**Pool floor cleaning robot: product brief**

**Who it is for**
- Owners of private pools who buy online and set the robot up without help.
- A corded robot on wheels that sucks dirt off the pool floor, filters it and covers the floor by itself.

**What it must do**
- Move 18,000 litres of water an hour through its filter.
- Hold back grit of 0.15 mm and larger.
- Run for 90 minutes at a time.
- Sink wheels down when dropped into the water.
- Pass over floor fittings that stand 10 mm high.
- Let the owner change its track to suit the pool's shape, and empty the dirt, both without tools.
- Keep its dirt when it is lifted out.

**Limits**
- Footprint: 430 mm wide and 470 mm long at most, cable aside.
- Mass: 6.5 kg at most, without cable and control box.
- Lifting: 160 N, full of water, by one handle or by the cable.
- Chlorinated water of 10 to 35 °C; IP68 at 3 m depth.
- No child's finger may reach dangerous moving parts through the water openings (IEC 61032, probes 18 and 19).

**What it connects to**
- Our poolside control box: 24 V DC, 170 W, current limit 12 A. It holds the timer and swaps polarity every 30 to 60 seconds.
- Our floating cable: 12 m long, 10 mm across, two cores of 1.5 mm².

**Delivery and returns**
- It ships assembled, by parcel carrier, and survives a 0.8 m drop in its carton.
- The owner can replace the wheels, the filter and other worn pieces with ordinary hand tools.

**Volume and maker**
- 20,000 a year.
- The maker is a plastics moulder with a hand assembly line.
- Tooling is limited: a piece used at both ends or on both sides must come from one tool.
- No unit may need adjusting by measurement.

---

**1. What the limits come to**

- 18,000 l/h is 5 l/s. A depth of 3 m is 0.3 bar.
- 170 W at 24 V is 7.1 A. The cable's 24 m of copper has about 0.28 Ω and drops 2 V, so a motor sees 22 V.
- The robot may be lifted by its cable, so 160 N must pass from the cable through every joint down to the base.

**2. The filtered water also pushes the robot**

Driven wheels would need gearing and more sealed shafts. They also need grip: at about 12 N of weight under water and a tyre friction of 0.4 they push with 4.8 N at most. The pump's water, thrown out backwards, gives 3.8 kg/s × 2.02 m/s = 7.7 N through a 49 mm bore. So the wheels run free. The nozzles point 20° upward, which presses the robot down with 7.7 × sin 20° = 2.6 N and leaves 7.7 × cos 20° = 7.2 N to drive it.

**3. One motor, a propeller on each shaft end**

The control box already swaps polarity, so reversing the motor reverses the travel. One propeller blows out of its nozzle while its suction in the shell shuts the other's outlet flap. No valve needs driving.

- Two motors of 170 W, one for each way, would spare the idle propeller but lose on mass: the second adds 1.38 kg and takes 5.9 kg to 7.3 kg, over the limit.
- One propeller with a diverter needs a moving valve between two ducts.

The price is the idle propeller. Estimates, still to be tested:

| Pump shaft | N m |
|---|---|
| Working propeller, 3.8 l/s against 0.06 bar | 0.16 |
| Idle propeller | 0.20 |
| Two shaft seals | 0.03 |
| Motor, rated | 0.40 |

The bought motor is rated at 3,300 rpm; at 22 V it turns at about 3,000. Each propeller is 62 mm across, so 0.06 bar on 3,020 mm² pushes with 18 N. Even both together stay far below the bearings' 150 N.

Reaching 5 l/s by speed alone would multiply the shaft's 122 W by (5/3.8)³, to about 280 W. The supply gives 170 W, so the flow stays too low while the idle propeller is driven. A one-way clutch in each hub must let it stand still; blades reshaped for 5 l/s then take about 0.16 × (5/3.8)³ + 0.03 = 0.39 N m of the rated 0.40, so the flow, the torque with a full bag and the clutches' life in pool water are still to be tested. First the blades' shape has to be worked out, and a clutch that fits into a hub 19 mm across, passes 0.36 N m and doesn't rust.

**4. A dry housing for the motor in a flooded shell**

The shell floods, which keeps the sealed volume small. The motor sits in a housing of glass-filled PP with 2.8 mm walls. One cap closes it on an 80 × 3 O-ring, squeezed by a fifth, and water pressure pushes the cap on. Each shaft end has a greased twin-lip seal.

The cable's gland screws into a port that rises from the housing through the lid, so the jacket ends in the dry. A crimped sleeve behind the gland takes the pull. This draws the housing up into the lid's cradles, not against the screws of its two straps.

**5. A filter with two lobes round the motor**

A flat sheet over the frame's 218 × 218 mm opening has 0.048 m². Raising the cloth into a lobe on each side of the motor's cover gives about 0.07 m² before the end panels are counted. The mesh is 100 micron.

Water enters through two slots of 150 × 25 mm. PVC flaps lie on them, hung 8 mm below their pins, and fall shut when the pump stops. Four screwed keepers hold the pins: under the ballast's welded covers, a worn flap couldn't be changed. Drain holes at each end lie outside the dirt tray, so the water around the tray leaves and the dirt stays.

**6. Steel low, foam high**

Two steel bars of 14 × 18 × 210 mm, 0.83 kg together, lie in the base's floor under welded covers. Closed-cell foam fills the lid's ends. The robot sinks, yet stays light, which helps the jet to turn it.

**7. Steering by hand**

Each nozzle swivels 25° either way in its collar, against three marks, and a knob clamps it. At full swivel the jet pushes sideways with 7.7 × sin 25° = 3.3 N. Seven vanes behind each nozzle leave slots of 5.4 mm, against fingers.

**8. Wheels at the corners, a belly that clears drains**

- The wheels are 126 mm across on a 294 mm wheelbase. Their tyres are the outermost points in plan and meet a flat wall first.
- Fixed 10 mm stainless axles carry plain acetal bushes that run in water. With 160 N on one wheel, 65.5 mm outside the axle's clamp, an axle sees at most 10,480 N mm / 98 mm³ = 107 MPa, where 316 yields at about 200 MPa, even if the base's wall gives no support.
- Intake skirts end 14 mm above the floor, behind ramped skids. Two guard rollers reach down to 11.2 mm.

**9. The lid carries the machine, the base carries the dirt**

They part 70 mm above the floor. Motor, nozzles and cable lift off with the lid, so the owner can tip out and rinse the base. Screws would hold too, but need a tool. Two side clips hinge on the base and hook over the lid. Their hooks bear outboard of the hinge pin, so a pull on the lid draws them shut.

**Making, at 20,000 a year**

- Injection moulding: ABS for lid, base, clips, ducts and nozzles; glass-filled PP for housing, cap, propellers and shrouds; PP for wheels, bag frame and motor cover; TPE for tyres. This asks for even walls, draft, and pieces that serve both ends.
- Drilling or reaming in jigs after moulding, for the pin holes and seal openings that need it.
- Axles: sawn, faced and tapped bar. Ballast: sawn flat bar, zinc plated.
- Foam blocks: moulded expanded PP. Filter: three mesh panels sewn to a moulded frame.
- Bought: motor, seals, O-rings, gland, cable, connector, brushes, pins and screws. All 42 thread-forming screws are 3.5 × 13.

**Assembly**

1. Press in the shaft seals, screw the motor into its housing, close the cap and test with air through the port.
2. Fit cross pins, shrouds, propellers and their nuts.
3. Build the nozzles into their ducts, screw these to the lid and add the knobs.
4. Strap the motor into the lid; add foam and motor cover.
5. Weld the float's halves together, thread float and gland onto the cable, crimp the sleeve, plug in the connector and screw down the gland.
6. Clamp the axles into the base; fit ballast and welded covers, inlet flaps and their keepers, then brushes, rollers and drain flaps.
7. Lay in the filter, set on the lid and fit the clips.
8. Fit the wheels, their screws and hub caps. Run it both ways in a tank.

For service, the filter lifts out by hand. Brushes and inlet flaps need a screwdriver; a wheel needs the caps at both ends of its axle prised off and two 4 mm hex keys, because the axle may turn in its clamps.

**Check against the brief**

| Target | Verdict |
|---|---|
| 18,000 l/h | Missed: about 13,700 l/h through a clean filter, estimated. The model that follows lacks the clutches and the reshaped blades, and must not be released without them |
| Grit of 0.15 mm | To be tested: the mesh is 0.10 mm, but the filter's frame rests on the tray without a seal. If grit gets past, the frame needs a sealing lip |
| 90 minutes | To be tested: 0.39 of 0.40 N m is used, and about 34 W of heat must leave through plastic |
| Sinks wheels down | To be tested: the centre of mass lies only 3 to 4 mm below that of buoyancy, estimated |
| 10 mm fittings | The belly clears them: 11.2 mm under the rollers, with only tyres and brush tufts lower. A wheel climbing over one is to be tested |
| Track changed without tools | Knob and marks provided. Effect not shown: at 3.8 l/s the jet's 3.3 N sideways falls short of the rear tyres' grip, 0.4 × (12/2 + 2.6) = 3.4 N. The reshaped blades, at 5 l/s, should give 5.6 N against 4.2 N. To be tested with them, as is whether the robot covers the whole floor: a full bag or a grippy floor leaves little sideways movement |
| Emptied without tools | Met: two clips |
| Keeps its dirt | To be tested |
| Footprint | Met: 388 × 420 mm, of 430 × 470 mm allowed |
| Mass | Met: 5.9 kg of the 6.5 kg allowed, estimated without the clutches. Two that fit into hubs 19 mm across and 17 mm long add less than 0.1 kg |
| 160 N lift | To be tested, by handle and by cable; the clips are estimated to hold 240 N |
| Chlorinated water, 10 to 35 °C | Exposed metal is stainless; ageing to be tested |
| IP68 at 3 m | To be tested |
| Finger probes | Outlet slots to be tested. So are the inlet slots, behind which the bag and the motor cover bar the way. With the lid off, the motor cover's windows are bare. They are 5.4 mm wide, because 7 mm would let in probe 19, 5.6 mm across; 23 in a row open 124 mm, against 119 mm for 17 of 7 mm, and so pass the same water. A finger can still enter the 15 mm gap between the cover's ends and the foam, and a small one the gap of about 6.6 mm between its sides and the lid. Whether it reaches a propeller from there is to be tested, so the plug must be out; if it does, a larger cover must close both gaps |
| Control box and cable | Two cores: met. The estimated 7.1 A is below the 12 A limit but takes all of the 170 W, so the draw must be measured with the new blades |
| 0.8 m drop | To be tested: knobs and gland stand above the lid, so a pulp insert in the carton carries the lid around them |
| Owner's spares | Met for wheels, filter, brushes, rollers and inlet flaps. The shaft seals are pressed in and need the workshop, so the motor is sold in its sealed housing, seals included, as a spare. A screwdriver frees its cover and straps, and a spanner its gland; its tightness after such a change is to be tested |
| One tool for both ends or sides | Met, also for the halves of the cable's float. Interlocking rims would need two tools, so theirs are plain and welded on a hot plate; between its mouths the bore is 13 mm wide, which keeps the weld's bead off the cable |
| No adjusting by measurement | Met: rubber pads take up scatter under the motor |

design.py (build123d, millimetres) builds the pieces and their assembly, and ends with product, the parts list, where each made piece names the folder of its shop programs. Its other words: bodies: what moves as one, the first standing still; joins: how the copies of a body hold; joints: a tree, each at 0 in the pose drawn; after: joints that move first; holds_by: the pair that keeps a setting, or hand, or load; stops: copies that meet at the end of a range; rolls: how it runs on the floor; cables: drawn only; order: each copy with the way it comes from, and how far; show: about six seconds of the product at work; comes_out: pulls right out; along: threaded on before the wire is fixed; limbs: a latch, tab or flap that bends as part of its piece; yearly: how many are made in a year; spec: the ratings, loads, sizes and flows of such a product; drives: what moves each axis; tolerances: datums, sizes and fits that matter, by piece. Part 1 of 3:

FILE: design.py
"""Corded, jet-driven pool floor robot: 24 V, 170 W, about 13,700 l/h of the 18,000 asked for.

X runs along the axles, Y is the way of travel, Z is up. One reversing motor under the ridge carries a propeller
on each shaft end. Water comes in through the base, passes the filter bag and leaves by the front or the rear nozzle.
"""
import functools
import math

from build123d import *


DRAFT = 0.6  # on ribs, bosses and bores
WALL = 2.6  # lid and base
PLATE_T = 2.4  # ballast covers and keepers
PILOT, CLEAR, BOSS_D, SCREW_L = 2.5, 4, 7.4, 13  # for the thread-forming screw 3.5 x 13
WASHER_T = 0.8  # ISO 7089 M4

# Wheels and axles
WHEEL_R, AXLE_Y, WHEEL_X = 63, 147, 153.5  # WHEEL_X: the tyre's inner face
RIM_R, RIM_W, TYRE_W, WHEEL_WALL = 55.8, 37, 37.5, 2.4
DISH_Z, CAP_R, CAP_FLOOR = 29.5, 13.5, 21
HUB_END, HUB_R, CAP_BEAD = -11, 9.5, 0.45
CUP_R, LEDGES, LEDGE_W, LEDGE_Z = 14, 4, 5, CAP_FLOOR + 2.7  # the hub cap's bead snaps under ledges in the wheel's cup
SPOKES, DENTS, LUGS, CROWN_Z = 8, 3, 14, 17
TYRE_STRETCH, RIDGE_H, RIDGE_W = 0.7, 0.8, 3  # the rim's ridge bites into the tyre and keeps it from creeping off
BUSH_D, BUSH_L, BUSH_FLANGE, BUSH_PRESS = 14, 6, 1.5, 0.08
AXLE_D, AXLE_END, AXLE_CHAMFER = 10, WHEEL_X + CAP_FLOOR + BUSH_FLANGE + 0.4, 0.8
BOLT_D, BOLT_PITCH, BOLT_L, AXLE_TAP, AXLE_DRILL = 6, 1, 10, 12, 15  # ISO 7380-2 M6 x 10, in the axles' ends and the motor's face
CLAMP_X, CLAMP_SPAN, CLAMP_T = 105, 10.5, 3

# Outline of lid and base
HALF_W, NOSE_Y, NOSE_R, CORNER_R = 140, 200, 550, 14
FLOOR_Z, SEAM_Z, KNEE_Z, EAVE_Z, CREST_Z = 21, 70, 85, 182, 190.5
EAVE_X, EAVE_Y, ROOF_R = 50, 124, 151
FLANK = (EAVE_Z - KNEE_Z) / (HALF_W - EAVE_X)  # rise over run
FRONT = (EAVE_Z - KNEE_Z) / (NOSE_Y - EAVE_Y)
POCKET_X, POCKET_Y, POCKET_R = 69, 161, 28  # the hollow behind each handle
APRON_X, APRON_Z = 66.5, 60
HANDLE_TOP, HANDLE_BOTTOM, HANDLE_W = 68, 49, 14
RAMP_Y, RAMP_Z = 168, 41
PANEL_X, PANEL_Y, PANEL_DEPTH = 38.5, 104.5, 2.4
AIR_HOLES = [(0, 94.5), (0, -94.5), (32, 0), (-32, 0)]
SCOOP_Z, SCOOP_SLOPE, SHELF_Z = 102.5, 1.2, 131
ARCH_Y, ARCH_Z, ARCH_LEAN = 162, 115, 0.6  # the sunk face round each nozzle: its foot, and run over rise
CONE_Z, CONE_TOP_D, CONE_FOOT_D, CONE_HOLE = 195, 28, 40, 24
BLEND = 2  # on the edges between facets
LIP_H, LIP_PLAY = 3, 0.35

# Side clips
CLIP_TOP, CLIP_FACE_X, CLIP_BOTTOM, CLIP_WALL = 121.5, 168, 62, 2.4
CLIP_PIN_X, CLIP_PIN_Z, CLIP_PIN_D, CLIP_PIN_L, CLIP_PIN_SEAT = 150.5, 66.5, 4, 55, 3.97
CATCH_Y, CATCH_Z, CATCH_T, HINGE_RIB_Y, LUG_Y = 21, KNEE_Z, 3, 24.4, 24.1
CATCH_X, HOOK_PLAY = CLIP_PIN_X + 4.5, 0.55  # the hooks bear outboard of the pin, so that a pull on the lid draws the clip shut
WEB_T = 1.2  # a web behind each lug ties the base's wall to the tray and the ballast's pocket, so that a pull on the clip can't fold it in
HOOK_NOSE, HOOK_LEAD = 3, 20  # a ramp ahead of each hook rides over the catch's edge as the clip shuts
DETENT_X, DETENT_Z, DETENT_D, DETENT_BITE = 137.5, 101, 5, 1  # the lid's post
TONGUE_T, TONGUE_Z, TONGUE_BEND = 2, 96, 4  # the clip's two springy tongues that snap behind it
TONGUE_Y = (DETENT_D + TONGUE_T) / 2 - DETENT_BITE
TONGUE_X = DETENT_X - math.sqrt((TONGUE_Y + DETENT_BITE + 0.04)**2 - TONGUE_Y**2)  # they bear on the post's back
TONGUE_ROOT, CLIP_OPEN = CLIP_TOP - CLIP_WALL - 0.5, 112

# Nozzles: each in its own frame, Y along the jet and Z along the knob
PIVOT_Y, PIVOT_Z, TILT, SWIVEL = 144, 155.5, 20, 25
NOZZLE_SET = (-10, 0)  # front and rear, as they are clamped
COLLAR_R, COLLAR_FLAT, COLLAR_NOSE = 40.5, 36.5, 6.5
BALL_R, BALL_FLAT, BALL_BACK, SOCKET_PLAY = 37, 33.5, 10, 0.3
STEP_R, STEP_Y, BARREL_R, MOUTH_Y, MOUTH_R, SEAT_Y, JET_R = 31.5, 15, 29, 26, 26.7, 20.8, 24.5
FLAP_R, FLAP_PIN_Y, FLAP_PIN_Z, FLAP_PIN_D, FLAP_PIN_L, FLAP_OPEN = 26.2, 23.3, 23, 2, 32, 80
FLAP_PIN_SEAT, FLAP_SLIT, PIVOT_D, PIVOT_L, PIVOT_SEAT = 1.985, 1.7, 4, 6, 3.97
KNOB_D, KNOB_H, KNOB_LOBES, KNOB_Z = 22, 8.5, 6, COLLAR_FLAT + 1
STUD_Z, STUD_L, KNOB_NUT_H = 3, 16, 4.7  # STUD_Z: the stud's head above the knob's foot
NUT_BACK, NUT_TAB_W, NUT_TAB_L, NUT_TAB_T = -4.9, 4, 3.6, 1.4  # a tab, staked up behind the knob's nut, shuts it in
SOCKET_BACK = BALL_BACK * math.cos(math.radians(SWIVEL)) + math.sqrt(BALL_R**2 - BALL_BACK**2) * math.sin(math.radians(SWIVEL))  # the ball stops here
THROAT_X, THROAT_Z, THROAT_DROP = 26.5, 28.5, 3.5  # an oval that fills the socket's back between the ball's stops
INTAKE_R, INTAKE_Y, DUCT_WALL = 35, 104, 3
VANES, VANE_PITCH, VANE_T, VANE_L = 7, 6.8, 1.4, 6  # they straighten the jet, and their slots stop probes 18 and 19 of IEC 61032, a child's fingers
EAR_X, EAR_Y, EAR_L, EAR_T = 49, 130, 11, 4
EAR_Z = PIVOT_Z - (PIVOT_Y - EAR_Y) * math.tan(math.radians(TILT)) + EAR_T / 2

# Pump motor: in its own frame, Z along the shaft
SHAFT_Z = 133
MOTOR_D, MOTOR_L, SPIGOT_D, FRONT_SPIGOT_L, REAR_SPIGOT_L, MOTOR_SCREW_R = 68, 108, 25, 3, 12, 23  # the bought motor
SHAFT_D, STUB_D, STUB_Z, THREAD_D, THREAD_PITCH, THREAD_Z, SHAFT_END = 8, 7, 85, 5, 0.8, 95, 103.5
DRIVE_PIN_D, DRIVE_PIN_L, DRIVE_PIN_Z = 3, 16, 90.5  # ISO 2338
POD_END, POD_WALL, POD_BORE_R, POD_DRAFT = 62, 2.8, MOTOR_D / 2 + 0.3, 0.55  # the watertight housing; POD_END: inside its end and its cap
POD_FACE, MOTOR_BACK = POD_END + POD_WALL, MOTOR_L - POD_END
CHANNEL_W, NECK_RISE, NECK_R, NECK_Z = 30, 5.5, 41, MOTOR_BACK + 1  # the wires' channel over the motor, and the round neck that takes in both
CAP_PLUG_R, CAP_PLUG_L, CAP_SCREW_R, CAP_SCREW_TURNS = NECK_R - 0.25, 10, 48, (40, 140, 240, 300)
RING_BORE, RING_CORD, RING_SEAT_R, RING_ROOM, RING_LEAD = 80, 3, CAP_PLUG_R + 2.4, 4.2, 1.2  # ISO 3601, squeezed by a fifth
RING_Z = POD_END - RING_LEAD - RING_ROOM / 2
SCREW_RING_BORE, SCREW_RING_CORD, SCREW_RING_SEAT, SCREW_PAD = 7, 1.5, 1.15, 1.2  # the O-rings under the motor screws' heads
REGISTER_D, SHAFT_HOLE, SEAL_Z, SEAL_D, SEAL_W, SEAL_BOSS_R, SEAL_BOSS_END = SPIGOT_D + 0.1, SHAFT_D + 1, 67, 19, 7, 12.2, 77.5  # shaft seal 8 x 19 x 7
PORT_D, PORT_BORE, PORT_TAP = 23, 14.5, 9.5  # the port rises through the lid's cone and takes the gland's M16 x 1.5
BOARD_D, BOARD_T, BOARD_Z, BOARD_HOLE, BOARD_SCREWS = 64, 1.6, MOTOR_BACK + 2, 27, [(-17, -17), (17, 17)]
LEAD_R, LEAD_PITCH, LEAD_D = 26.5, 7.8, 2.4
LINK_W, LINK_H, LINK_L, LINK_NOSE, LINK_PITCH, LINK_Z = 10.2, 5.2, 12, 5, 5, -24  # connector XT30; LINK_Z: where its halves meet
PROP_R, PROP_HUB_R, PROP_H, BLADES, BLADE_SWEEP, BLADE_Z = 31, 9.5, 17, 4, 38, 12.5
PITCH_IN, PITCH_OUT = 30, 70  # at a blade's leading and trailing edge
SHROUD_BORE, SHROUD_R, SHROUD_LEG_W, SHROUD_FOOT_T, SHROUD_FOOT_Z, SHROUD_SCREW_X = PROP_R + 0.9, 35.2, 10, 2.8, 75, 25
SHROUD_MOUTH_Z, SHROUD_LIP = STUB_Z - 1, 2.5
SADDLE_X, SADDLE_Y, SADDLE_W, SADDLE_T, SADDLE_FOOT, SADDLE_TOP = 52, 34, 14, 2.8, 128, 154
SADDLE_SEAT, PAD_D, PAD_T, PAD_SQUEEZE = 76.8, 10, 3, 0.5  # the rubber pad takes up the mouldings' scatter
THRUST_X, THRUST_Y, THRUST_Z = 13, POD_FACE + 0.3, 157  # the lid's ribs that the housing's ends push on
COVER_X, COVER_Y, COVER_FOOT_X, COVER_Z, COVER_WALL, COVER_SCREW = 65, 103, 27, 86, 2, (72, 60)

# Dirt tray, filter and underside
TRAY_X, TRAY_Y, TRAY_Z = 128, 126, 68
FRAME_T, FRAME_SKIRT, FRAME_FLANGE_T = 2.5, 20, 1  # the bag is stitched through the thin flange
BAG_T, BAG_X, BAG_Y, BAG_TOP, BAG_MIDDLE, BAG_FOLD, BAG_SEAM = 0.5, 113, 111, 124, 81, 2, 6
SLOT_X, SLOT_Y, SLOT_W, SLOT_TOP, BELLY_Z, SKID_L = 75, 87.5, 25, 34, 14, 20
INLET_PIN_Y, INLET_PIN_Z, INLET_PIN_D, INLET_OPEN = 106, 42, 4, 70
INLET_X, INLET_T, INLET_HEEL, INLET_TAIL = SLOT_X + 4.8, 2.6, 2.4, 14
FLAP_KEEPER_SCREW = (87, 115.6)  # the keepers hold the inlet flaps' pins in their beds
BALLAST_X, BALLAST_W, BALLAST_H, BALLAST_L = 96, 14, 18, 210  # steel below and foam above: it sinks wheels down, and weighs so little under water that the jet slews it
FOAM_Y, FOAM_Z, FOAM_NOTCH = 123, 77, [(38, 103, 6), (EAR_X + 8, 135, 6), (EAR_X + 11, CREST_Z)]
DECK_Z = FLOOR_Z + WALL
BALLAST_TOP = INLET_PIN_Z + INLET_PIN_D / 2 + 0.4  # the rim of the ballast's pocket
BRUSH_Y, BRUSH_L, BRUSH_SCREW_X, BRUSH_T, BRUSH_SEAT = 60, 200, 60, 6, 2.8
ROLLER_Y, ROLLER_D, ROLLER_W, ROLLER_Z, KEEPER_SCREW_Y = 33, 24, 10, FLOOR_Z + 2.2, 11
SPRUE_HOLE = 8  # where the base was gated; the roller keeper shuts it
DRAIN_Y, DRAIN_SCREW, DRAIN_RIM, DRAIN_L, DRAIN_T, DRAIN_CORNER = 141, (20, 152), 7, 26, 1, 4
DRAIN_COLLAR_D, DRAIN_COLLAR_H, DRAIN_HOLE = 6, 0.8, 6.2  # the washers seat on the collars and squeeze the rubber by a fifth
DRAIN_W = 2 * (DRAIN_SCREW[0] + DRAIN_RIM)

# Cable, guard and float: in an upright plane that is turned CABLE_WAY from +X
CABLE_D, CORES_D, CABLE_WAY = 10, 5.6, 133
GLAND_Z, GLAND_THREAD_L, GUARD_RING = CONE_Z + 1, 8, 7
GASKET_T, SLEEVE_D, SLEEVE_L = 1.2, 12.5, 7  # the sleeve is crimped on the cable behind the gland and takes its pull
JACKET_END = GLAND_Z - GLAND_THREAD_L - SLEEVE_L
GUARD_Z, GUARD_STRAIGHT, GUARD_BEND_R, GUARD_BEND, GUARD_R, GUARD_TIP_R, GUARD_TURNS = 218, 10, 45, 44, 10, 8.4, 8
FLOAT_D, FLOAT_L, FLOAT_AT, FLOAT_DIP, FLOAT_WALL = 57, 103, (139.5, 215.5), 43.5, 2.2
FLOAT_BORE, FLOAT_TUBE = CABLE_D + 0.6, CABLE_D + 3  # at the float's mouths, and between them
FLOAT_DISH_R, FLOAT_DISH_Z, TIE_W, TIE_T, TIE_HEAD = 11.4, FLOAT_L / 2 - 2, 4.8, 1.3, 7.4


def tan(degrees):
    return math.tan(math.radians(degrees))


def polar(r, degrees):
    return r * math.cos(math.radians(degrees)), r * math.sin(math.radians(degrees))


def four(x, y):
    return [(i * x, j * y) for j in (-1, 1) for i in (-1, 1)]


def both_ends(solid):
    return [solid, solid.rotate(Axis.Z, 180)]


def peg(x, y, tip, root, d, draft=DRAFT):
    """A round boss or core pin along Z, d across at its tip and growing toward its root."""
    plane, h = Plane((x, y, tip), x_dir=(1, 0, 0), z_dir=(0, 0, root - tip)), abs(root - tip)
    return Solid.make_cone(d / 2, d / 2 + h * tan(draft), h, plane) if draft else Solid.make_cylinder(d / 2, h, plane)


def rib(x0, x1, y0, y1, tip, root, draft=DRAFT):
    """A rib or pad along Z, of this size at its tip and growing toward its root."""
    (x0, x1), (y0, y1) = sorted((x0, x1)), sorted((y0, y1))
    ring = lambda z, g: Wire.make_polygon([(x0 - g, y0 - g, z), (x1 + g, y0 - g, z), (x1 + g, y1 + g, z), (x0 - g, y1 + g, z)])
    return Solid.make_loft([ring(tip, 0), ring(root, abs(root - tip) * tan(draft))], ruled=True)


def rod(start, way, length, d):
    return Solid.make_cylinder(d / 2, length, Plane(start, z_dir=way))


def turned(points, axis=Axis.Z):
    """A body of revolution from (radius, height) corners; a third number rounds the corner."""
    with BuildPart() as body:
        with BuildSketch(Plane.XZ if axis == Axis.Z else Plane.XY):
            add(rounded(points))
        revolve(axis=axis)
    return body.part


def rounded(points):
    """A polygon from (u, v) corners; a third number rounds the corner."""
    with BuildSketch() as outline:
        area = sum(a[0] * b[1] - a[1] * b[0] for a, b in zip(points, [*points[1:], points[0]]))
        Polygon(*[p[:2] for p in (points if area > 0 else points[::-1])], align=None)
        for p in points:
            if len(p) > 2:
                fillet(outline.vertices().sort_by_distance((*p[:2], 0))[0], p[2])
    return outline.sketch


def prism(points, plane, start, end):
    return Solid.extrude((plane.offset(start) * rounded(points)).face(), plane.z_dir * (end - start))


def edges_at(body, *spots):
    """The edges of a body that is symmetric in X and Y which pass next to these spots and their mirror images."""
    return [body.edges().sort_by(lambda edge: edge.distance_to((*p, z)))[0] for x, y, z in spots for p in sorted(set(four(x, y)))]


def facets(faces, grow=0):
    """The convex body behind faces given as (point, outward normal), each moved out by grow."""
    body = Solid.make_box(700, 700, 700, Plane((-350, -350, -350)))
    for point, normal in faces:
        normal = Vector(normal).normalized()
        body = body.split(Plane(Vector(point) + normal * grow, z_dir=normal), Keep.BOTTOM)
    return body


def mirrored(faces, axis):
    flip = lambda v: tuple(-c if k == axis else c for k, c in enumerate(v))
    return [*faces, *[(flip(p), flip(n)) for p, n in faces]]


def through(a, b, c, outward):
    """The face through three points."""
    normal = (Vector(b) - Vector(a)).cross(Vector(c) - Vector(a))
    return a, tuple(normal * math.copysign(1, normal.dot(Vector(outward))))


# ---------------------------------------------------------------- lid and base

NOZZLE_FRAME = Pos(0, PIVOT_Y, PIVOT_Z) * Rot(TILT, 0, 0)


def plan(half_w, nose, corner):
    """The outline from above: straight sides, and ends that bow about fixed centres."""
    r = NOSE_R - NOSE_Y + nose
    y = nose - r + math.sqrt(r * r - half_w**2)
    with BuildSketch() as outline:
        with BuildLine():
            Line((half_w, -y), (half_w, y))
            ThreePointArc((half_w, y), (0, nose), (-half_w, y))
            Line((-half_w, y), (-half_w, -y))
            ThreePointArc((-half_w, -y), (0, -nose), (half_w, -y))
        make_face()
        fillet(outline.vertices(), corner)
    return outline.sketch


def plan_at(z, inset):
    return Pos(0, 0, z) * plan(HALF_W - inset, NOSE_Y - inset, CORNER_R - inset)


def pocket_plan(grow):
    with BuildSketch() as outline:
        with Locations((0, POCKET_Y + 50)):
            RectangleRounded(2 * (POCKET_X + grow), 100 + 2 * grow, POCKET_R + grow)
    return outline.sketch


def pocket(near, far, grow):
    """The hollow behind a handle; it widens away from the seam."""
    lean = math.copysign(tan(1.5), far - near)
    return Solid.make_loft([(Pos(0, 0, z) * pocket_plan(grow + (z - SEAM_Z) * lean)).wire() for z in (near, far)], ruled=True)


@functools.cache
def band(inset, z0, z1):
    """What lies inside the seam's outline, set in by inset."""
    with BuildPart() as body:
        with BuildSketch(Plane.XY.offset(z0)):
            add(plan(HALF_W - inset, NOSE_Y - inset, CORNER_R - inset))
            add([pocket_plan(inset), pocket_plan(inset).rotate(Axis.Z, 180)], mode=Mode.SUBTRACT)
        extrude(amount=z1 - z0)
    return body.part


def apron(z0, z1, play=0, reach=186):
    """Where the lid's wall hangs down behind a handle and locates it on the base."""
    half = lambda z: APRON_X + play + (z - SEAM_Z) * 0.3
    return prism([(-half(z0), z0), (half(z0), z0), (half(z1), z1), (-half(z1), z1)], Plane.XZ, -reach, -152)


def collar_section(y, r, flat):
    with BuildSketch(Plane.XZ.offset(-y)) as section:
        Circle(r)
        Rectangle(2 * r + 2, 2 * flat, mode=Mode.INTERSECT)
    return section.sketch.wire()


def collar_opening(y0=-24, y1=14):
    """The lid's opening for a collar; it widens outward."""
    grow = lambda y: 0.3 + (y - y0) * tan(DRAFT)
    return NOZZLE_FRAME * Solid.make_loft([collar_section(y, COLLAR_R + grow(y), COLLAR_FLAT + grow(y)) for y in (y0, y1)], ruled=True)


@functools.cache
def lid_hull(inset):
    """The lid's outer shape as a solid, set in by inset."""
    over, knee = CREST_Z + 2, KNEE_Z - 0.38 * inset
    top_x = HALF_W - (over - KNEE_Z) / FLANK - inset * math.hypot(1, 1 / FLANK)
    top_y = NOSE_Y - (over - KNEE_Z) / FRONT - inset * math.hypot(1, 1 / FRONT)
    skirt = lambda z: plan_at(z, inset + (z - SEAM_Z) * tan(1))
    scoop = facets([((EAVE_X + 2, 0, EAVE_Z - 2), (-SCOOP_SLOPE, 0, -1)), ((0, 0, SCOOP_Z), (0, 0, -1)), ((0, 0, EAVE_Z), (0, 0, 1))]
                   + mirrored([through((55, 118, 178), (124, 104, SCOOP_Z), (115, 95, SCOOP_Z), (0, 1, 0))], 1), inset)
    shelf = facets([((0, 0, SHELF_Z), (0, 0, 1))] + mirrored([((0, 29, SHELF_Z), (0, SHELF_Z - SCOOP_Z, 83 - 29))], 1), -inset)
    arch = facets([((0, ARCH_Y, ARCH_Z), (0, -1, -ARCH_LEAN)), ((0, 0, 105), (0, 0, -1))] + mirrored([through((43, ARCH_Y, ARCH_Z), (46, 122, 181), (55, 167, 121), (1, 0, 0))], 0), inset)
    r = ROOF_R - inset - PANEL_DEPTH
    panel_floor = CREST_Z - ROOF_R + math.sqrt(r * r - PANEL_X**2)
    panel = facets(mirrored([((PANEL_X + 0.4 * inset, 0, panel_floor), (0.6, 0, -1))], 0) + mirrored([((0, PANEL_Y + 9, 0), (0, 1, 0))], 1))
    end = PANEL_Y + 0.4 * inset
    crown = Pos(0, 0, CREST_Z - ROOF_R) * turned([(0, -150), (r + 4, -150), (r + 4, -end - 4.5), (r, -end), (r, end), (r + 4, end + 4.5), (r + 4, 150), (0, 150)], Axis.Y).rotate(Axis.Y, 90)
    with BuildPart() as hull:
        loft([skirt(APRON_Z - inset), skirt(knee), Pos(0, 0, over) * plan(top_x, top_y, 3)], ruled=True)
        add(Solid.make_cylinder(ROOF_R - inset, 500, Plane((0, -250, CREST_Z - ROOF_R), x_dir=(0, 0, -1), z_dir=(0, 1, 0))).fuse(rib(-200, 200, -240, 240, 0, 150, 0)), mode=Mode.INTERSECT)
        add(both_ends(scoop - shelf), mode=Mode.SUBTRACT)
        add(both_ends(arch), mode=Mode.SUBTRACT)
        add(both_ends(pocket(APRON_Z - 5, 140, inset)), mode=Mode.SUBTRACT)
        add(panel - crown, mode=Mode.SUBTRACT)
        add(turned([(0, 180), (CONE_FOOT_D / 2 - inset * 1.2, 180), (CONE_FOOT_D / 2 - inset * 1.2, 186.3 - inset * 0.6), (CONE_TOP_D / 2 - inset * 0.5, CONE_Z - inset), (0, CONE_Z - inset)]))
    return hull.part


def lid_skin():
    """The lid's outer shape with its blends."""
    step = lambda z: HALF_W - (z - KNEE_Z) / FLANK
    with BuildPart() as skin:
        add(lid_hull(0))
        fillet(edges_at(skin.part, (HALF_W, 0, KNEE_Z), (137, 180, KNEE_Z), (100, 191, KNEE_Z), (65, 172, 115), (POCKET_X, 192, 89), (POCKET_X, 195, APRON_Z + 12)), BLEND)
        fillet(edges_at(skin.part, (EAVE_X, 0, EAVE_Z), (48, 119, 183), (38, 119, 186), (0, 117, CREST_Z), (0, 160, 119), (42, 160, 119), (50, 161, 122)), BLEND)
        fillet(edges_at(skin.part, (PANEL_X + 3, 0, 185), (0, PANEL_Y + 3, CREST_Z)), BLEND)
        fillet(edges_at(skin.part, (step(SHELF_Z) - 2, 29, SHELF_Z), (step(SCOOP_Z) - 3, 83, SCOOP_Z), (120, 100, SCOOP_Z)), 3 * BLEND)
    return skin.part


def lid_inner_features():
    """Bosses, cradles and ribs that hang from the lid's inside, and the screws' holes"""
    solids, holes = [], []
    bosses = [(x, y, EAR_Z, 11.5) for x, y in four(EAR_X, EAR_Y)] + [(x, y, SHAFT_Z + COVER_WALL, 14) for x, y in four(*COVER_SCREW)]
    for x, y, z, deep in bosses + [(x, y, SADDLE_TOP + saddle_lift(y), 18) for x, y in four(SADDLE_X, SADDLE_Y)]:
        solids.append(peg(x, y, z, CREST_Z, BOSS_D))
        holes.append(peg(x, y, z + deep, z - 1, PILOT))
    for x, y in four(1, SADDLE_Y):
        solids.append(rib(x * (CHANNEL_W / 2 + 5), x * (SADDLE_X - 3), y - 0.7, y + 0.7, SADDLE_TOP + 2, CREST_Z).cut(rod((0, y - 5, SHAFT_Z), (0, 1, 0), 10, 2 * pod_radius(y))))
    for x in (-THRUST_X, THRUST_X):
        outline = [(THRUST_Y + 2, THRUST_Z), (THRUST_Y + 6, THRUST_Z), (THRUST_Y + 10, THRUST_Z + 17), (THRUST_Y + 32, CREST_Z), (THRUST_Y - 0.25, CREST_Z), (THRUST_Y + 0.05, THRUST_Z + 3)]
        solids += both_ends(prism(outline, Plane.YZ, x - 3, x + 3) & rib(x - 0.8, x + 0.8, 0, EAVE_Y, THRUST_Z, CREST_Z))
    for x, y in four(TRAY_X - 5, 40) + four(TRAY_X - 5, 110):
        solids.append(rib(x, math.copysign(HALF_W, x), y - 0.7, y + 0.7, TRAY_Z + FRAME_T + BAG_T, 110).cut(rib(math.copysign(HALF_W - WALL - 1, x), math.copysign(HALF_W + 5, x), y - 5, y + 5, SEAM_Z + LIP_H + 1, 0, 2)))
    return solids, holes


@functools.cache
def make_lid(drilled=True):
    solids, holes = lid_inner_features()
    below_seam = rib(-200, 200, -250, 250, 0, SEAM_Z, 0).cut(*both_ends(apron(APRON_Z, SEAM_Z + 1)))
    rebate = band(WALL / 2 - 0.1, SEAM_Z - 1, SEAM_Z + LIP_H + 0.4).cut(*both_ends(apron(APRON_Z, SEAM_Z + 5)))
    under = CATCH_Z - CATCH_T
    catch = prism([(HALF_W - 1, SEAM_Z), (HALF_W, SEAM_Z), (HALF_W + 0.3, under), (CATCH_X, under), (CATCH_X, CATCH_Z), (HALF_W - 1.5, CATCH_Z)], Plane.XZ, -CATCH_Y, CATCH_Y)
    gusset = prism([(HALF_W - 1, CATCH_Z - 1), (CATCH_X - 1, CATCH_Z - 1), (CATCH_X - 2, CATCH_Z + 0.5), (HALF_W - 13, CATCH_Z + 12)], Plane.XZ, -CATCH_Y, CATCH_Y).cut(lid_hull(WALL / 2))
    gussets = [gusset & rib(100, CATCH_X, y - 0.7, y + 0.7, CATCH_Z + 12, CATCH_Z - 1) for y in (3 - CATCH_Y, CATCH_Y - 3)]
    detent = rib(115, DETENT_X, -0.8, 0.8, DETENT_Z, KNEE_Z).fuse(peg(DETENT_X, 0, DETENT_Z, KNEE_Z - 1, DETENT_D)).cut(lid_hull(WALL / 2))
    with BuildPart() as lid:
        add(lid_skin())
        add(lid_hull(WALL), mode=Mode.SUBTRACT)
        add([below_seam, rebate], mode=Mode.SUBTRACT)
        add([s & lid_hull(WALL / 2) for s in solids])
        add([s for feature in (catch, detent, *gussets) for s in both_ends(feature)])
        add(holes + both_ends(collar_opening()), mode=Mode.SUBTRACT)
        if drilled:
            with Locations((0, 0, CONE_Z)):
                Hole(CONE_HOLE / 2, 6)
        with Locations(*[(x, y, CREST_Z) for x, y in AIR_HOLES]):
            Hole(1.75, 12)
    return lid.part


@functools.cache
def base_hull(inset):
    """The base's outer shape as a solid, set in by inset."""
    side = lambda z: plan_at(z, inset + (SEAM_Z - z) * tan(1.75))
    ramp = facets([((0, RAMP_Y, FLOOR_Z), (0, FLOOR_Z - RAMP_Z, NOSE_Y - RAMP_Y))], inset)
    with BuildPart() as hull:
        loft([side(FLOOR_Z + inset), side(SEAM_Z + inset)], ruled=True)
        add(both_ends(ramp), mode=Mode.SUBTRACT)
        add(both_ends(pocket(SEAM_Z + 5, FLOOR_Z - 1, inset)), mode=Mode.SUBTRACT)
    return hull.part


def handle():
    """The bar across an end's hollow: a channel that is open below."""
    def arc(z, back, front, *blend):
        return [(NOSE_R - back, z, *blend), (NOSE_R - front, z, *blend)]
    low, high = (SEAM_Z - HANDLE_BOTTOM) * tan(1.75) + 0.3, (SEAM_Z - HANDLE_TOP) * tan(1.75) + 0.3
    outer = arc(HANDLE_BOTTOM, HANDLE_W - 0.4, low) + arc(HANDLE_TOP, HANDLE_W, high, BLEND)[::-1]
    inner = arc(HANDLE_BOTTOM - 1, HANDLE_W - 2.6, low + 2.2) + arc(HANDLE_TOP - WALL, HANDLE_W - 3.1, low + 2.6)[::-1]
    ring = lambda points, half: (Pos(0, NOSE_Y - NOSE_R) * turned(points)) & rib(-half, half, 150, 250, 0, 100, 0)
    return ring(outer, POCKET_X + 1.8) - (ring(inner, POCKET_X + 1.8) & pocket(SEAM_Z + 5, FLOOR_Z - 1, -0.05))


CLAMP_SCREWS = [(x, y + d) for x, y in four(CLAMP_X, AXLE_Y) for d in (-CLAMP_SPAN, CLAMP_SPAN)]
FLOOR_SCREWS = four(BRUSH_SCREW_X, BRUSH_Y) + four(*DRAIN_SCREW) + [(0, -KEEPER_SCREW_Y), (0, KEEPER_SCREW_Y)]


def roller_well(y, wall=0):
    """The hollow in the floor that a roller runs in, with the beds of its pins; with wall, the hump over it"""
    x, r, foot = ROLLER_W / 2 + 0.7 + wall, ROLLER_D / 2 + 1.2 + wall, DECK_Z - 1 if wall else FLOOR_Z - 1
    beds = rib(-x - 3.8, x + 3.8, y - 2.2 - wall, y + 2.2 + wall, ROLLER_Z + 2.2 + wall, foot)
    return rib(-x, x, y - r, y + r, ROLLER_Z + r, foot).fuse(beds)


def inlet_stop():
    """What the tail of an open inlet flap lies on"""
    face = lambda depth: (INLET_PIN_Y + depth / tan(INLET_OPEN) - INLET_T / math.sin(math.radians(INLET_OPEN)), INLET_PIN_Z - depth)
    top, foot = face(INLET_PIN_Z - SLOT_TOP + 1), face(INLET_TAIL)
    return [(top[0] - 1.4, top[1]), top, foot, (foot[0] + 0.1, DECK_Z - 1), (top[0] - 1.6, DECK_Z - 1)]


def base_features():
    """What stands on the base's floor, what hangs under it, and the holes"""
    inner, under, holes = [], [], []
    sunk = DECK_Z - 1
    inner.append(rib(-TRAY_X, TRAY_X, -TRAY_Y, TRAY_Y, TRAY_Z, sunk) - rib(-TRAY_X + 2.3, TRAY_X - 2.3, -TRAY_Y + 2.3, TRAY_Y - 2.3, sunk, TRAY_Z + 1))
    for side, y in four(1, LUG_Y - 2):
        for x0, x1, top in ((BALLAST_X + BALLAST_W / 2 + 1.5, TRAY_X - 1, BALLAST_TOP - 1), (TRAY_X - 1, HALF_W - WALL + 0.1, TRAY_Z - 1)):
            inner.append(rib(side * x0, side * x1, y - WEB_T / 2, y + WEB_T / 2, top, sunk))
    for x in (-48, -16, 16, 48):
        inner.append(rib(x - 0.75, x + 0.75, -SLOT_Y + SLOT_W / 2 + 1, SLOT_Y - SLOT_W / 2 - 1, DECK_Z + 5, sunk))
    for way in (-1, 1):
        y0, y1 = way * SLOT_Y - SLOT_W / 2, way * SLOT_Y + SLOT_W / 2
        inner.append(rib(-SLOT_X - 2, SLOT_X + 2, y0 - 2, y1 + 2, SLOT_TOP, sunk))
        under.append(rib(-SLOT_X - 2.2, SLOT_X + 2.2, y0 - 2.2, y1 + 2.2, BELLY_Z, sunk))
        holes.append(rib(-SLOT_X, SLOT_X, y0, y1, SLOT_TOP + 1, BELLY_Z - 1))
        x0, x1, y = way * BALLAST_X - BALLAST_W / 2, way * BALLAST_X + BALLAST_W / 2, BALLAST_L / 2
        inner.append(rib(x0 - 2.4, x1 + 2.4, -y - 2.8, y + 2.8, BALLAST_TOP, sunk) - rib(x0 - 0.3, x1 + 0.3, -y - 0.7, y + 0.7, sunk, BALLAST_TOP + 1))
        inner.append(roller_well(way * ROLLER_Y, 2.2))
        holes.append(roller_well(way * ROLLER_Y))
        for x in (-12, 0, 12):
            holes.append(peg(x, way * DRAIN_Y, FLOOR_Z - 1, DECK_Z + 1, 8, 0))
    skirt = SLOT_Y + SLOT_W / 2 + 2.2
    skid = prism([(skirt - 1, BELLY_Z), (skirt, BELLY_Z), (skirt + SKID_L, FLOOR_Z), (skirt + SKID_L, sunk), (skirt - 1, sunk)], Plane.YZ, -SLOT_X - 5, SLOT_X + 5)
    for k in range(-3, 4):  # they lift the skirts over a drain's cover
        under += both_ends(skid & rib(k * SLOT_X / 3 - 0.9, k * SLOT_X / 3 + 0.9, 0, TRAY_Y, BELLY_Z - 1, DECK_Z))
    for x, y in CLAMP_SCREWS:
        inner.append(peg(x, y, WHEEL_R, sunk, BOSS_D - 0.4))
        holes += [peg(x, y, WHEEL_R - 11.5, WHEEL_R + 1, PILOT), peg(x, y, WHEEL_R - 13.5, FLOOR_Z - 1, 4.2)]
    for x, y in four(CLAMP_X, AXLE_Y):
        inner.append(rib(x - 1, x + 1, y - CLAMP_SPAN + 2.5, y + CLAMP_SPAN - 2.5, WHEEL_R - 1, sunk).cut(rod((x - 5, y, WHEEL_R), (1, 0, 0), 10, AXLE_D)))
    for x, y in FLOOR_SCREWS:
        inner.append(peg(x, y, FLOOR_Z + 15, sunk, BOSS_D - 0.4))
        holes.append(peg(x, y, FLOOR_Z + 13, FLOOR_Z - 1, PILOT))
    under += [peg(x, y, FLOOR_Z - DRAIN_COLLAR_H, sunk, DRAIN_COLLAR_D) for x, y in four(*DRAIN_SCREW)]
    for x, y in four(INLET_X + 2.2, INLET_PIN_Y):
        bed = rod((x - 5, y, INLET_PIN_Z), (1, 0, 0), 10, INLET_PIN_D + 0.4).fuse(rib(x - 5, x + 5, y - 2.2, y + 2.2, INLET_PIN_Z, BALLAST_TOP + 1, 0))
        inner.append(rib(x - 1.3, x + 1.3, y - 5, y + 5, BALLAST_TOP, sunk).cut(bed))
    for x, y in four(*FLAP_KEEPER_SCREW):
        inner.append(peg(x, y, BALLAST_TOP, sunk, BOSS_D - 0.4))
        holes.append(peg(x, y, BALLAST_TOP - 12, BALLAST_TOP + 1, PILOT))
    for side in (-1, 1):
        inner += both_ends(prism(inlet_stop(), Plane.YZ, -90, 90) & rib(side * (INLET_X - INLET_T - 0.6), side * (INLET_X + 2), 0, TRAY_Y, SLOT_TOP, sunk))
    return inner, under, holes


def clip_lug(y):
    """One of the two lugs that a side clip hinges on"""
    outline = [(HALF_W - 2, CLIP_PIN_Z - 9), (CLIP_PIN_X + 4, CLIP_PIN_Z - 4.5, 4), (CLIP_PIN_X + 4.4, CLIP_PIN_Z), (CLIP_PIN_X + 4, CLIP_PIN_Z + 4.5, 4), (HALF_W + 1, SEAM_Z), (HALF_W - 2, SEAM_Z)]
    return prism(outline, Plane.XZ, -y - 3, -y + 3) & rib(HALF_W - 5, HALF_W + 30, y - 1.85, y + 1.85, CLIP_PIN_Z - 10, SEAM_Z + 5)


@functools.cache
def make_base(drilled=True):
    inner, under, holes = base_features()
    notches = both_ends(apron(APRON_Z, SEAM_Z + 5, LIP_PLAY))
    lip = band(WALL / 2 - 0.1 + LIP_PLAY, SEAM_Z, SEAM_Z + LIP_H) - band(WALL, SEAM_Z - 1, SEAM_Z + LIP_H + 1)
    with BuildPart() as base:
        add(base_hull(0))
        fillet([e for e in base.edges() if e.bounding_box().max.Z < RAMP_Z], BLEND)
        add(base_hull(WALL), mode=Mode.SUBTRACT)
        add(lip)
        add(notches, mode=Mode.SUBTRACT)
        add(both_ends(handle()))
        add(inner + under)
        add(both_ends(clip_lug(LUG_Y - 2)) + both_ends(clip_lug(2 - LUG_Y)))
        add([rod((math.copysign(HALF_W - 2, x), y, WHEEL_R), (x, 0, 0), 2.6, AXLE_D + 3.4) for x, y in four(1, AXLE_Y)])
        add(holes, mode=Mode.SUBTRACT)
        add([rod((math.copysign(HALF_W - 5, x), y, WHEEL_R), (x, 0, 0), 10, AXLE_D + 0.3) for x, y in four(1, AXLE_Y)], mode=Mode.SUBTRACT)
        if drilled:
            add(both_ends(rod((CLIP_PIN_X, -40, CLIP_PIN_Z), (0, 1, 0), 80, CLIP_PIN_D + 0.2)), mode=Mode.SUBTRACT)
            add(peg(0, 0, DECK_Z + 1, FLOOR_Z - 1, SPRUE_HOLE, 0), mode=Mode.SUBTRACT)
    return base.part


# ---------------------------------------------------------------- side clips

@functools.cache
def clip_hull(inset):
    faces = [((0, 0, CLIP_TOP), (0, 0, 1)), ((148.5, 0, CLIP_TOP), (35.5, 0, 19)), ((CLIP_FACE_X + 0.4, 0, CLIP_BOTTOM), (1, 0, tan(1.5))), ((90, 0, 0), (-1, 0, 0)), ((0, 0, 40), (0, 0, -1))]
    faces += mirrored([((0, 26.5, CLIP_TOP), (0, 0.55, 1)), ((167.6, 34, 86), (0.86, 0.52, tan(1.5)))], 1)
    hull = facets(faces, -inset)
    return hull if inset else hull.fillet(1.5, [e for e in hull.edges() if e.center().X > 91 and e.center().Z > 41])


def clip_clearance():
    """What the lid and the base take up behind a clip, with a gap of 0.5, and the finger arches in its cheeks."""
    outline = [(80, 30), (180, 30), (180, CLIP_BOTTOM), (166, CLIP_BOTTOM), (160, 79, 9), (HALF_W + 0.8, 80), (HALF_W + 0.5, KNEE_Z + 0.3), (80, KNEE_Z + 0.3 + (HALF_W + 0.5 - 80) * FLANK)]
    return prism(outline, Plane.XZ, -200, 200)


def clip_hinge_rib(side):
    return rib(CLIP_PIN_X - 4, 175, side * HINGE_RIB_Y, side * (HINGE_RIB_Y + 2.2), CLIP_BOTTOM, CLIP_TOP, 0.55)


def clip_hook(side):
    """A rib whose flat foot holds the lid's catch down, and whose nose leads it in"""
    foot = CATCH_Z + HOOK_PLAY
    ramp = Plane((CLIP_PIN_X, 0, foot), z_dir=(tan(HOOK_LEAD), 0, 1))
    return rib(CLIP_PIN_X - HOOK_NOSE, 175, side * 12, side * 13.8, foot, CLIP_TOP).split(ramp, Keep.TOP)


def clip_tongue(side):
    """A flat blade with round edges, wider at its root."""
    with BuildPart() as tongue:
        for z, length in ((TONGUE_Z, 3.5), (CLIP_TOP, 14)):
            with BuildSketch(Plane((TONGUE_X - length / 2, side * TONGUE_Y, z))):
                SlotCenterToCenter(length, TONGUE_T + 2 * (z - TONGUE_Z) * tan(DRAFT))
        loft(ruled=True)
    return tongue.part


@functools.cache
def make_side_clip(drilled=True):
    with BuildPart() as clip:
        add(clip_hull(0))
        add([clip_hull(CLIP_WALL), clip_clearance()], mode=Mode.SUBTRACT)
        add([s & clip_hull(CLIP_WALL / 2) for s in (clip_hook(-1), clip_hook(1), clip_tongue(-1), clip_tongue(1), clip_hinge_rib(-1), clip_hinge_rib(1))])
        if drilled:
            add(rod((CLIP_PIN_X, -40, CLIP_PIN_Z), (0, 1, 0), 80, CLIP_PIN_SEAT), mode=Mode.SUBTRACT)
    return clip.part


# ---------------------------------------------------------------- wheels

def dish(r):
    return DISH_Z + (RIM_W - DISH_Z) * (r - CAP_R - 2) / (RIM_R - 3 - CAP_R - 2)


def dent(grow=0):
    """One swept hollow in the wheel's face: deepest by the hub, running out at the rim."""
    corners = [(*polar(r, turn), dish(r)) for r, turn in ((18.5, -4), (52.5, 49), (52.5, 93))]
    deep = (*polar(27, 30), dish(27) - 4.5)
    hollow = facets([through(deep, a, b, (0, 0, -1)) for a, b in zip(corners, corners[1:] + corners[:1])] + [((0, 0, RIM_W + 1), (0, 0, 1))], grow)
    if grow:
        return hollow
    mouth = hollow.faces().sort_by(Axis.Z)[-1]
    mouth = mouth.fillet_2d(2 * BLEND, mouth.vertices())
    return Solid.make_loft([mouth.scale(0.08, about=deep).outer_wire(), mouth.outer_wire()], ruled=True)


def wheel_room(grow=0):
    """The hollow back of the wheel."""
    wall = WHEEL_WALL - grow
    r, hub, floor = RIM_R - wall, HUB_R - grow, CAP_FLOOR - wall
    room = turned([(hub, HUB_END - 1), (r, HUB_END - 1), (r - 0.6, dish(r) - wall), (CAP_R + wall, DISH_Z - wall), (CAP_R + wall - 0.2, floor), (hub + 0.4, floor)])
    return room.cut(*[dent(wall).rotate(Axis.Z, k * 360 / DENTS) for k in range(DENTS)])


def cup_windows():
    """The openings in the cup's floor, under the ledges that hold the hub cap"""
    floor = CAP_FLOOR - WHEEL_WALL - 1
    window = turned([(CUP_R - 2, floor), (CUP_R + 0.15, floor), (CUP_R + 0.06, LEDGE_Z), (CUP_R - 1.5, LEDGE_Z)]) & rib(0, 20, -LEDGE_W / 2 - 0.2, LEDGE_W / 2 + 0.2, LEDGE_Z, floor, 3)
    return [window.rotate(Axis.Z, 180 / SPOKES + k * 360 / LEDGES) for k in range(LEDGES)]


@functools.cache
def make_wheel():
    seat, half, crest = BUSH_D / 2, RIDGE_W / 2, RIM_R + RIDGE_H
    ridge = [(RIM_R, CROWN_Z - half), (crest - 0.05, CROWN_Z - 0.9), (crest, CROWN_Z), (crest - 0.05, CROWN_Z + 0.9), (RIM_R, CROWN_Z + half)]
    ledge = turned([(CAP_R, LEDGE_Z), (CUP_R + 1, LEDGE_Z), (CUP_R + 1, LEDGE_Z + 3), (CUP_R + 0.2, LEDGE_Z + 3), (CAP_R, LEDGE_Z + 1)]) & rib(0, 20, -LEDGE_W / 2, LEDGE_W / 2, LEDGE_Z + 3, LEDGE_Z)
    with BuildPart() as wheel:
        with BuildSketch(Plane.XZ):
            add(rounded([(HUB_R + 1, HUB_END), (HUB_R + 1, 0), (RIM_R - 0.2, 0), *ridge, (RIM_R - 0.4, RIM_W), (RIM_R - 3, RIM_W), (CAP_R + 2, DISH_Z), (CUP_R + 0.1, DISH_Z - 0.6),
                         (CUP_R, CAP_FLOOR), (seat + 0.4, CAP_FLOOR), (seat, CAP_FLOOR - 0.6), (seat, CAP_FLOOR - BUSH_L), (seat - 0.5, CAP_FLOOR - BUSH_L),
                         (seat - 0.2, HUB_END + BUSH_L), (seat, HUB_END + BUSH_L), (seat, HUB_END + 0.6), (seat + 0.4, HUB_END)]))
        revolve(axis=Axis.Z)
        add(wheel_room().cut(*[rib(8, RIM_R - 1, -0.7, 0.7, 2.5, RIM_W).rotate(Axis.Z, k * 360 / SPOKES) for k in range(SPOKES)]), mode=Mode.SUBTRACT)
        with PolarLocations(0, DENTS):
            add(dent(), mode=Mode.SUBTRACT)
        with PolarLocations(0, LEDGES, start_angle=180 / SPOKES):
            add(ledge)
        add(cup_windows(), mode=Mode.SUBTRACT)
    return wheel.part


@functools.cache
def make_tyre():
    bore = [(RIM_R - 0.4 - TYRE_STRETCH, TYRE_W), (RIM_R - TYRE_STRETCH, 0)]
    with BuildPart() as carcass:
        with BuildSketch(Plane.XZ):
            with BuildLine():
                Polyline((58.6, TYRE_W), *bore, (60.6, 0))
                ThreePointArc((60.6, 0), (WHEEL_R - 0.8, CROWN_Z), (58.6, TYRE_W))
            make_face()
        revolve(axis=Axis.Z)
    outer = prism([(-9.6, TYRE_W + 4), (-5.2, CROWN_Z + 4.5, 5), (5.2, CROWN_Z + 4.5, 5), (9.6, TYRE_W + 4)], Plane.YZ, 50, 70)
    inner = prism([(-9, -1), (-4.6, CROWN_Z - 3.5, 4.5), (4.6, CROWN_Z - 3.5, 4.5), (9, -1)], Plane.YZ, 50, 70)
    with BuildPart() as tyre:
        with BuildSketch(Plane.XZ):
            with BuildLine():
                Polyline((60, TYRE_W + 3), (57, TYRE_W + 3), (56.4, TYRE_W - 1), (58, 0), (61.4, 0))
                ThreePointArc((61.4, 0), (WHEEL_R, CROWN_Z), (60, TYRE_W + 3))
            make_face()
        revolve(axis=Axis.Z)
        with PolarLocations(0, LUGS, start_angle=180 / LUGS):
            add(outer, mode=Mode.SUBTRACT)
        with PolarLocations(0, LUGS):
            add(inner, mode=Mode.SUBTRACT)
        add(carcass.part)
    return tyre.part


@functools.cache
def make_hub_cap():
    r = CAP_R - 0.03
    bead = [(r, LEDGE_Z - 0.1), (r + CAP_BEAD, LEDGE_Z - 0.1), (r + CAP_BEAD, CAP_FLOOR + 1.8), (r - 0.3, CAP_FLOOR)]
    with BuildPart() as cap:
        add(turned([(0, DISH_Z + 0.6), (r - 1, DISH_Z + 0.3, 0.8), (r - 0.1, DISH_Z - 1), *bead, (r - 1.4, CAP_FLOOR), (r - 1.6, DISH_Z - 1.4), (0, DISH_Z - 1.2)]))
        add(rib(CAP_R - 0.05, CAP_R + 2, -5, 5, CAP_FLOOR, CAP_FLOOR + 3, 0), mode=Mode.SUBTRACT)  # a flat for the gate
    return cap.part


@functools.cache
def make_wheel_bush():
    """Pressed in to its flange; on the axle it is shut in between the base and the wheel's screw."""
    bore, r, end = AXLE_D / 2 + 0.2, (BUSH_D + BUSH_PRESS) / 2, BUSH_L - 0.4
    return turned([(bore + 0.4, -BUSH_FLANGE), (HUB_R, -BUSH_FLANGE), (HUB_R, 0), (r, 0), (r, end - 1), (r - 0.3, end), (bore, end), (bore, 0.4 - BUSH_FLANGE)])


@functools.cache
def make_axle():
    r, core = AXLE_D / 2, (BOLT_D - BOLT_PITCH) / 2
    hole = [(BOLT_D / 2 + 0.2, 0), (BOLT_D / 2, 0.2), (BOLT_D / 2, AXLE_TAP), (core, AXLE_TAP), (core, AXLE_DRILL), (0, AXLE_DRILL + core / tan(70))]
    half = [(r, AXLE_END - AXLE_CHAMFER), (r - AXLE_CHAMFER, AXLE_END), *[(x, AXLE_END - deep) for x, deep in hole]]
    return turned([(x, -z) for x, z in half[::-1]] + half)

@functools.cache
def make_axle_clamp():
    r, half = AXLE_D / 2, 4
    with BuildPart() as clamp:
        with BuildSketch():
            SlotCenterToCenter(2 * CLAMP_SPAN, 2 * half, rotation=90)
        extrude(amount=CLAMP_T)
        add(Solid.make_cylinder(r + 2.2, 6, Plane((-3, 0, 0), x_dir=(0, 1, 0), z_dir=(1, 0, 0)), 180) & rib(-2.9, 2.9, -9, 9, 8, 0, 0.7))
        add(rod((-half - 1, 0, 0), (1, 0, 0), 2 * half + 2, AXLE_D - 0.06), mode=Mode.SUBTRACT)
        with Locations((0, -CLAMP_SPAN, CLAMP_T), (0, CLAMP_SPAN, CLAMP_T)):
            Hole(CLEAR / 2)
    return clamp.part


# ---------------------------------------------------------------- nozzles

INTAKE_PLANE = Plane(NOZZLE_FRAME.inverse() * Location(Plane((0, INTAKE_Y, SHAFT_Z), x_dir=(1, 0, 0), z_dir=(0, -1, 0))))


def throat_section(y, grow):
    return Wire.make_ellipse(THROAT_X + grow, THROAT_Z + grow, Plane((0, y, -THROAT_DROP), x_dir=(1, 0, 0), z_dir=(0, -1, 0)))


def duct_bend(grow, past=0):
    """From the throat behind the ball down to the mouth that faces the propeller"""
    return Solid.make_loft([throat_section(-SOCKET_BACK - DUCT_WALL + (1 if grow else 0), grow), Wire.make_circle(INTAKE_R + grow, INTAKE_PLANE)], ruled=True)


def duct_socket():
    grow = lambda y: (y + SOCKET_BACK) * tan(0.55)
    r = BALL_R + SOCKET_PLAY - grow(0)
    socket = Solid.make_loft([collar_section(y, r + grow(y), BALL_FLAT + 0.15) for y in (-SOCKET_BACK, COLLAR_NOSE + 1)], ruled=True).moved(Pos(0, 0, -0.15))
    return socket.fuse(Solid.make_loft([throat_section(-SOCKET_BACK - DUCT_WALL, 0), throat_section(-SOCKET_BACK + 1, 0.2)], ruled=True))


def duct_ears(what):
    return [NOZZLE_FRAME.inverse() * what(side) for side in (-1, 1)]


@functools.cache
def make_outlet_duct(drilled=True):
    back = -SOCKET_BACK - DUCT_WALL
    with BuildPart() as duct:
        add(turned([(0, back - 1), (COLLAR_R, back - 1), (COLLAR_R, COLLAR_NOSE, 2.4), (0, COLLAR_NOSE)], Axis.Y))
        add(prism([(back - 0.2, 0), (back + 0.3, COLLAR_FLAT), (20, COLLAR_FLAT), (20, -COLLAR_FLAT), (back + 0.3, -COLLAR_FLAT)], Plane.YZ, -50, 50), mode=Mode.INTERSECT)
        add(duct_bend(2.6))
        add(duct_ears(lambda side: rib(side * 38, side * (EAR_X + 5), EAR_Y - EAR_L / 2, EAR_Y + EAR_L / 2, EAR_Z - EAR_T, EAR_Z, 0)))
        add([duct_socket(), duct_bend(0)], mode=Mode.SUBTRACT)
        add([(Rot(-90, 0, 0) * rib(x - VANE_T / 2, x + VANE_T / 2, -50, 50, back - VANE_L, back)) & duct_bend(1.3) for x in (VANE_PITCH * (k - VANES // 2) for k in range(VANES))])
        if drilled:
            add(duct_ears(lambda side: peg(side * EAR_X, EAR_Y, EAR_Z + 1, EAR_Z - EAR_T - 1, CLEAR, 0)), mode=Mode.SUBTRACT)
            add(peg(0, 0, 0, -50, PIVOT_SEAT, 0), mode=Mode.SUBTRACT)
        add(peg(0, 0, 0, 50, 5.3, 0), mode=Mode.SUBTRACT)
    return duct.part


NUT_TOP = BALL_FLAT - 2.4
NUT_SEAT = NUT_TOP - KNOB_NUT_H - 0.2
NUT_FLOOR = NUT_SEAT - NUT_TAB_T


def nozzle_bore():
    bore = turned([(0, -BALL_BACK - 1), (BALL_R - 3.6, -BALL_BACK - 1), (BALL_R - 3.9, 5), (JET_R + 0.3, SEAT_Y - 3), (JET_R, SEAT_Y + 1), (0, SEAT_Y + 1)], Axis.Y)
    along = lambda *sizes, draft=DRAFT: Rot(-90, 0, 0) * rib(*sizes, draft)  # X as it is, its Y down, its Z along the jet
    roofs = [along(-30, 30, side * 40, side * (NUT_TOP - 0.2), -BALL_BACK - 2, 12) for side in (-1, 1)]
    housing = along(-6.4, 6.4, -40, -NUT_FLOOR, NUT_BACK, 20)  # for the knob's nut
    slot = along(-4.1, 4.1, -NUT_TOP + 0.05, -NUT_SEAT, 4.8, -BALL_BACK - 1)
    lintel = along(-30, 30, -40, -FLAP_PIN_Z + 4, SEAT_Y - 2.4, SEAT_Y + 2)
    coring = prism([(4, NUT_SEAT + 0.1), (16, NUT_SEAT + 0.25), (16, NUT_SEAT + 1.2), (13, NUT_TOP - 1.7), (9, NUT_TOP - 1.3), (7.8, NUT_TOP - 0.2), (4, NUT_TOP - 0.1)], Plane.YZ, -5, 5) & along(-3.4, 3.4, -40, -20, 17, 3)
    return bore.cut(*roofs, housing, lintel).fuse(slot, coring)


@functools.cache
def make_nozzle(drilled=True, staked=True):
    shoulder = 9
    scale_turn = math.degrees(math.asin((shoulder + 4) * tan(SWIVEL) / STEP_R))
    tab_l, tab_h = (NUT_TAB_T, NUT_TAB_L) if staked else (NUT_TAB_L, NUT_TAB_T)
    with BuildPart() as nozzle:
        with BuildSketch():
            with BuildLine():
                ball = ThreePointArc((math.sqrt(BALL_R**2 - BALL_BACK**2), -BALL_BACK), (BALL_R, 0), (math.sqrt(BALL_R**2 - shoulder**2), shoulder))
                Polyline(ball @ 1, (STEP_R + 0.1, shoulder + 1.5), (STEP_R, STEP_Y - 0.5), (BARREL_R + 0.2, STEP_Y + 0.5), (BARREL_R, MOUTH_Y), (MOUTH_R + 0.1, MOUTH_Y), (MOUTH_R, SEAT_Y), (0, SEAT_Y), (0, -BALL_BACK), ball @ 0)
            make_face()
        revolve(axis=Axis.Y)
        Box(100, 100, 2 * BALL_FLAT, mode=Mode.INTERSECT)
        add(nozzle_bore(), mode=Mode.SUBTRACT)
        add([peg(0, 0, NUT_FLOOR - 1, 40, 5.3, 0), peg(0, 0, -29, -40, PIVOT_D + 0.2, 0)], mode=Mode.SUBTRACT)
        add(rib(-NUT_TAB_W / 2, NUT_TAB_W / 2, NUT_BACK - tab_l, NUT_BACK, NUT_FLOOR, NUT_FLOOR + tab_h, 0))
        if drilled:
            add(rod((-30, FLAP_PIN_Y, FLAP_PIN_Z), (1, 0, 0), 60, FLAP_PIN_SEAT), mode=Mode.SUBTRACT)
        for mark in (-scale_turn, 0, scale_turn):  # the three settings of the scale
            add(rib(-0.5, 0.5, shoulder + 2, STEP_Y + 1, STEP_R - 0.5, STEP_R + 2, 5).rotate(Axis.Y, mark), mode=Mode.SUBTRACT)
    return nozzle.part


FLAP_FRONT = MOUTH_Y - FLAP_PIN_Y
FLAP_CHORD = FLAP_FRONT * tan(FLAP_OPEN / 2)  # this edge meets the nozzle's rim when the flap is open


def flap_outline(inset):
    with BuildSketch() as outline:
        with Locations((0, -FLAP_PIN_Z)):
            Circle(FLAP_R - inset)
        with Locations((0, 10 - FLAP_CHORD - inset)):
            Rectangle(60, 20, mode=Mode.SUBTRACT)
        fillet(outline.vertices().group_by(Axis.Y)[-1], 14 - inset)
    return outline.sketch


def flap_eye(x0, x1):
    """The flap's eye is slit: a hard pull takes the flap off its pin unharmed, and it clips on again"""
    return rod((x0, 0, 0), (1, 0, 0), x1 - x0, FLAP_PIN_D + 0.2).fuse(rib(x0, x1, 0, 3, -FLAP_SLIT / 2, FLAP_SLIT / 2, 0))


@functools.cache
def make_outlet_flap():
    """About its pin; Z is along the jet and Y is up."""
    back = SEAT_Y - FLAP_PIN_Y
    with BuildPart() as flap:
        extrude(Pos(0, 0, back) * flap_outline(0), amount=FLAP_FRONT - back)
        extrude(Pos(0, 0, back) * flap_outline(2), amount=FLAP_FRONT - back - 2.8, mode=Mode.SUBTRACT)
        Cylinder(2.25, 14, rotation=(0, 90, 0))
        with Locations((0, -1.5, 0)):
            Box(14, 3, 4.4)
        add(flap_eye(-7, 7), mode=Mode.SUBTRACT)
    return flap.part


def hexagon(across, z0, z1):
    return prism([polar(across / math.sqrt(3), 60 * k) for k in range(6)], Plane.XY, z0, z1)


@functools.cache
def make_stud():
    """ISO 4017 M5."""
    return hexagon(8, 0, 3.5).fuse(peg(0, 0, 0, -STUD_L, 5, 0))


def knob_outline(z, inset):
    r, pitch = KNOB_D / 2 - inset, 360 / KNOB_LOBES
    at = lambda radius, turn: (*polar(radius, turn * pitch), z)
    arcs = [[at(r - 0.7, k - 0.2), at(r, k), at(r - 0.7, k + 0.2)] for k in range(KNOB_LOBES)]
    arcs += [[at(r - 0.7, k + 0.2), at(r - 1.6, k + 0.5), at(r - 0.7, k + 0.8)] for k in range(KNOB_LOBES)]
    return Wire([Edge.make_three_point_arc(*arcs[k // 2 + k % 2 * KNOB_LOBES]) for k in range(2 * KNOB_LOBES)])


@functools.cache
def make_locking_knob():
    with BuildPart() as knob:
        add(Solid.make_loft([knob_outline(0, 0), knob_outline(KNOB_H - 0.6, 0.2), knob_outline(KNOB_H, 0.8)], ruled=True))
        add(peg(0, 0, 5, -1, 15.6, 2) - peg(0, 0, -1, 6, 12.2, 2), mode=Mode.SUBTRACT)
        add(Pos(0, 0, STUD_Z) * make_stud(), mode=Mode.SUBTRACT)
    return knob.part


# ---------------------------------------------------------------- pump motor

CAP_SCREWS = [(x, NECK_RISE + y) for x, y in (polar(CAP_SCREW_R, turn) for turn in CAP_SCREW_TURNS)]
MOTOR_SCREWS = [(0, -MOTOR_SCREW_R), (0, MOTOR_SCREW_R)]
PORT_TOP = CONE_Z - SHAFT_Z


def pod_radius(z):
    return POD_BORE_R + POD_WALL + (z + POD_END) * tan(POD_DRAFT)


def saddle_lift(y):
    """The housing tapers, so the front saddle hangs a little higher."""
    return pod_radius(SADDLE_Y) - pod_radius(y)


PAD_Z = SHAFT_Z - pod_radius(SADDLE_Y) - PAD_T + PAD_SQUEEZE
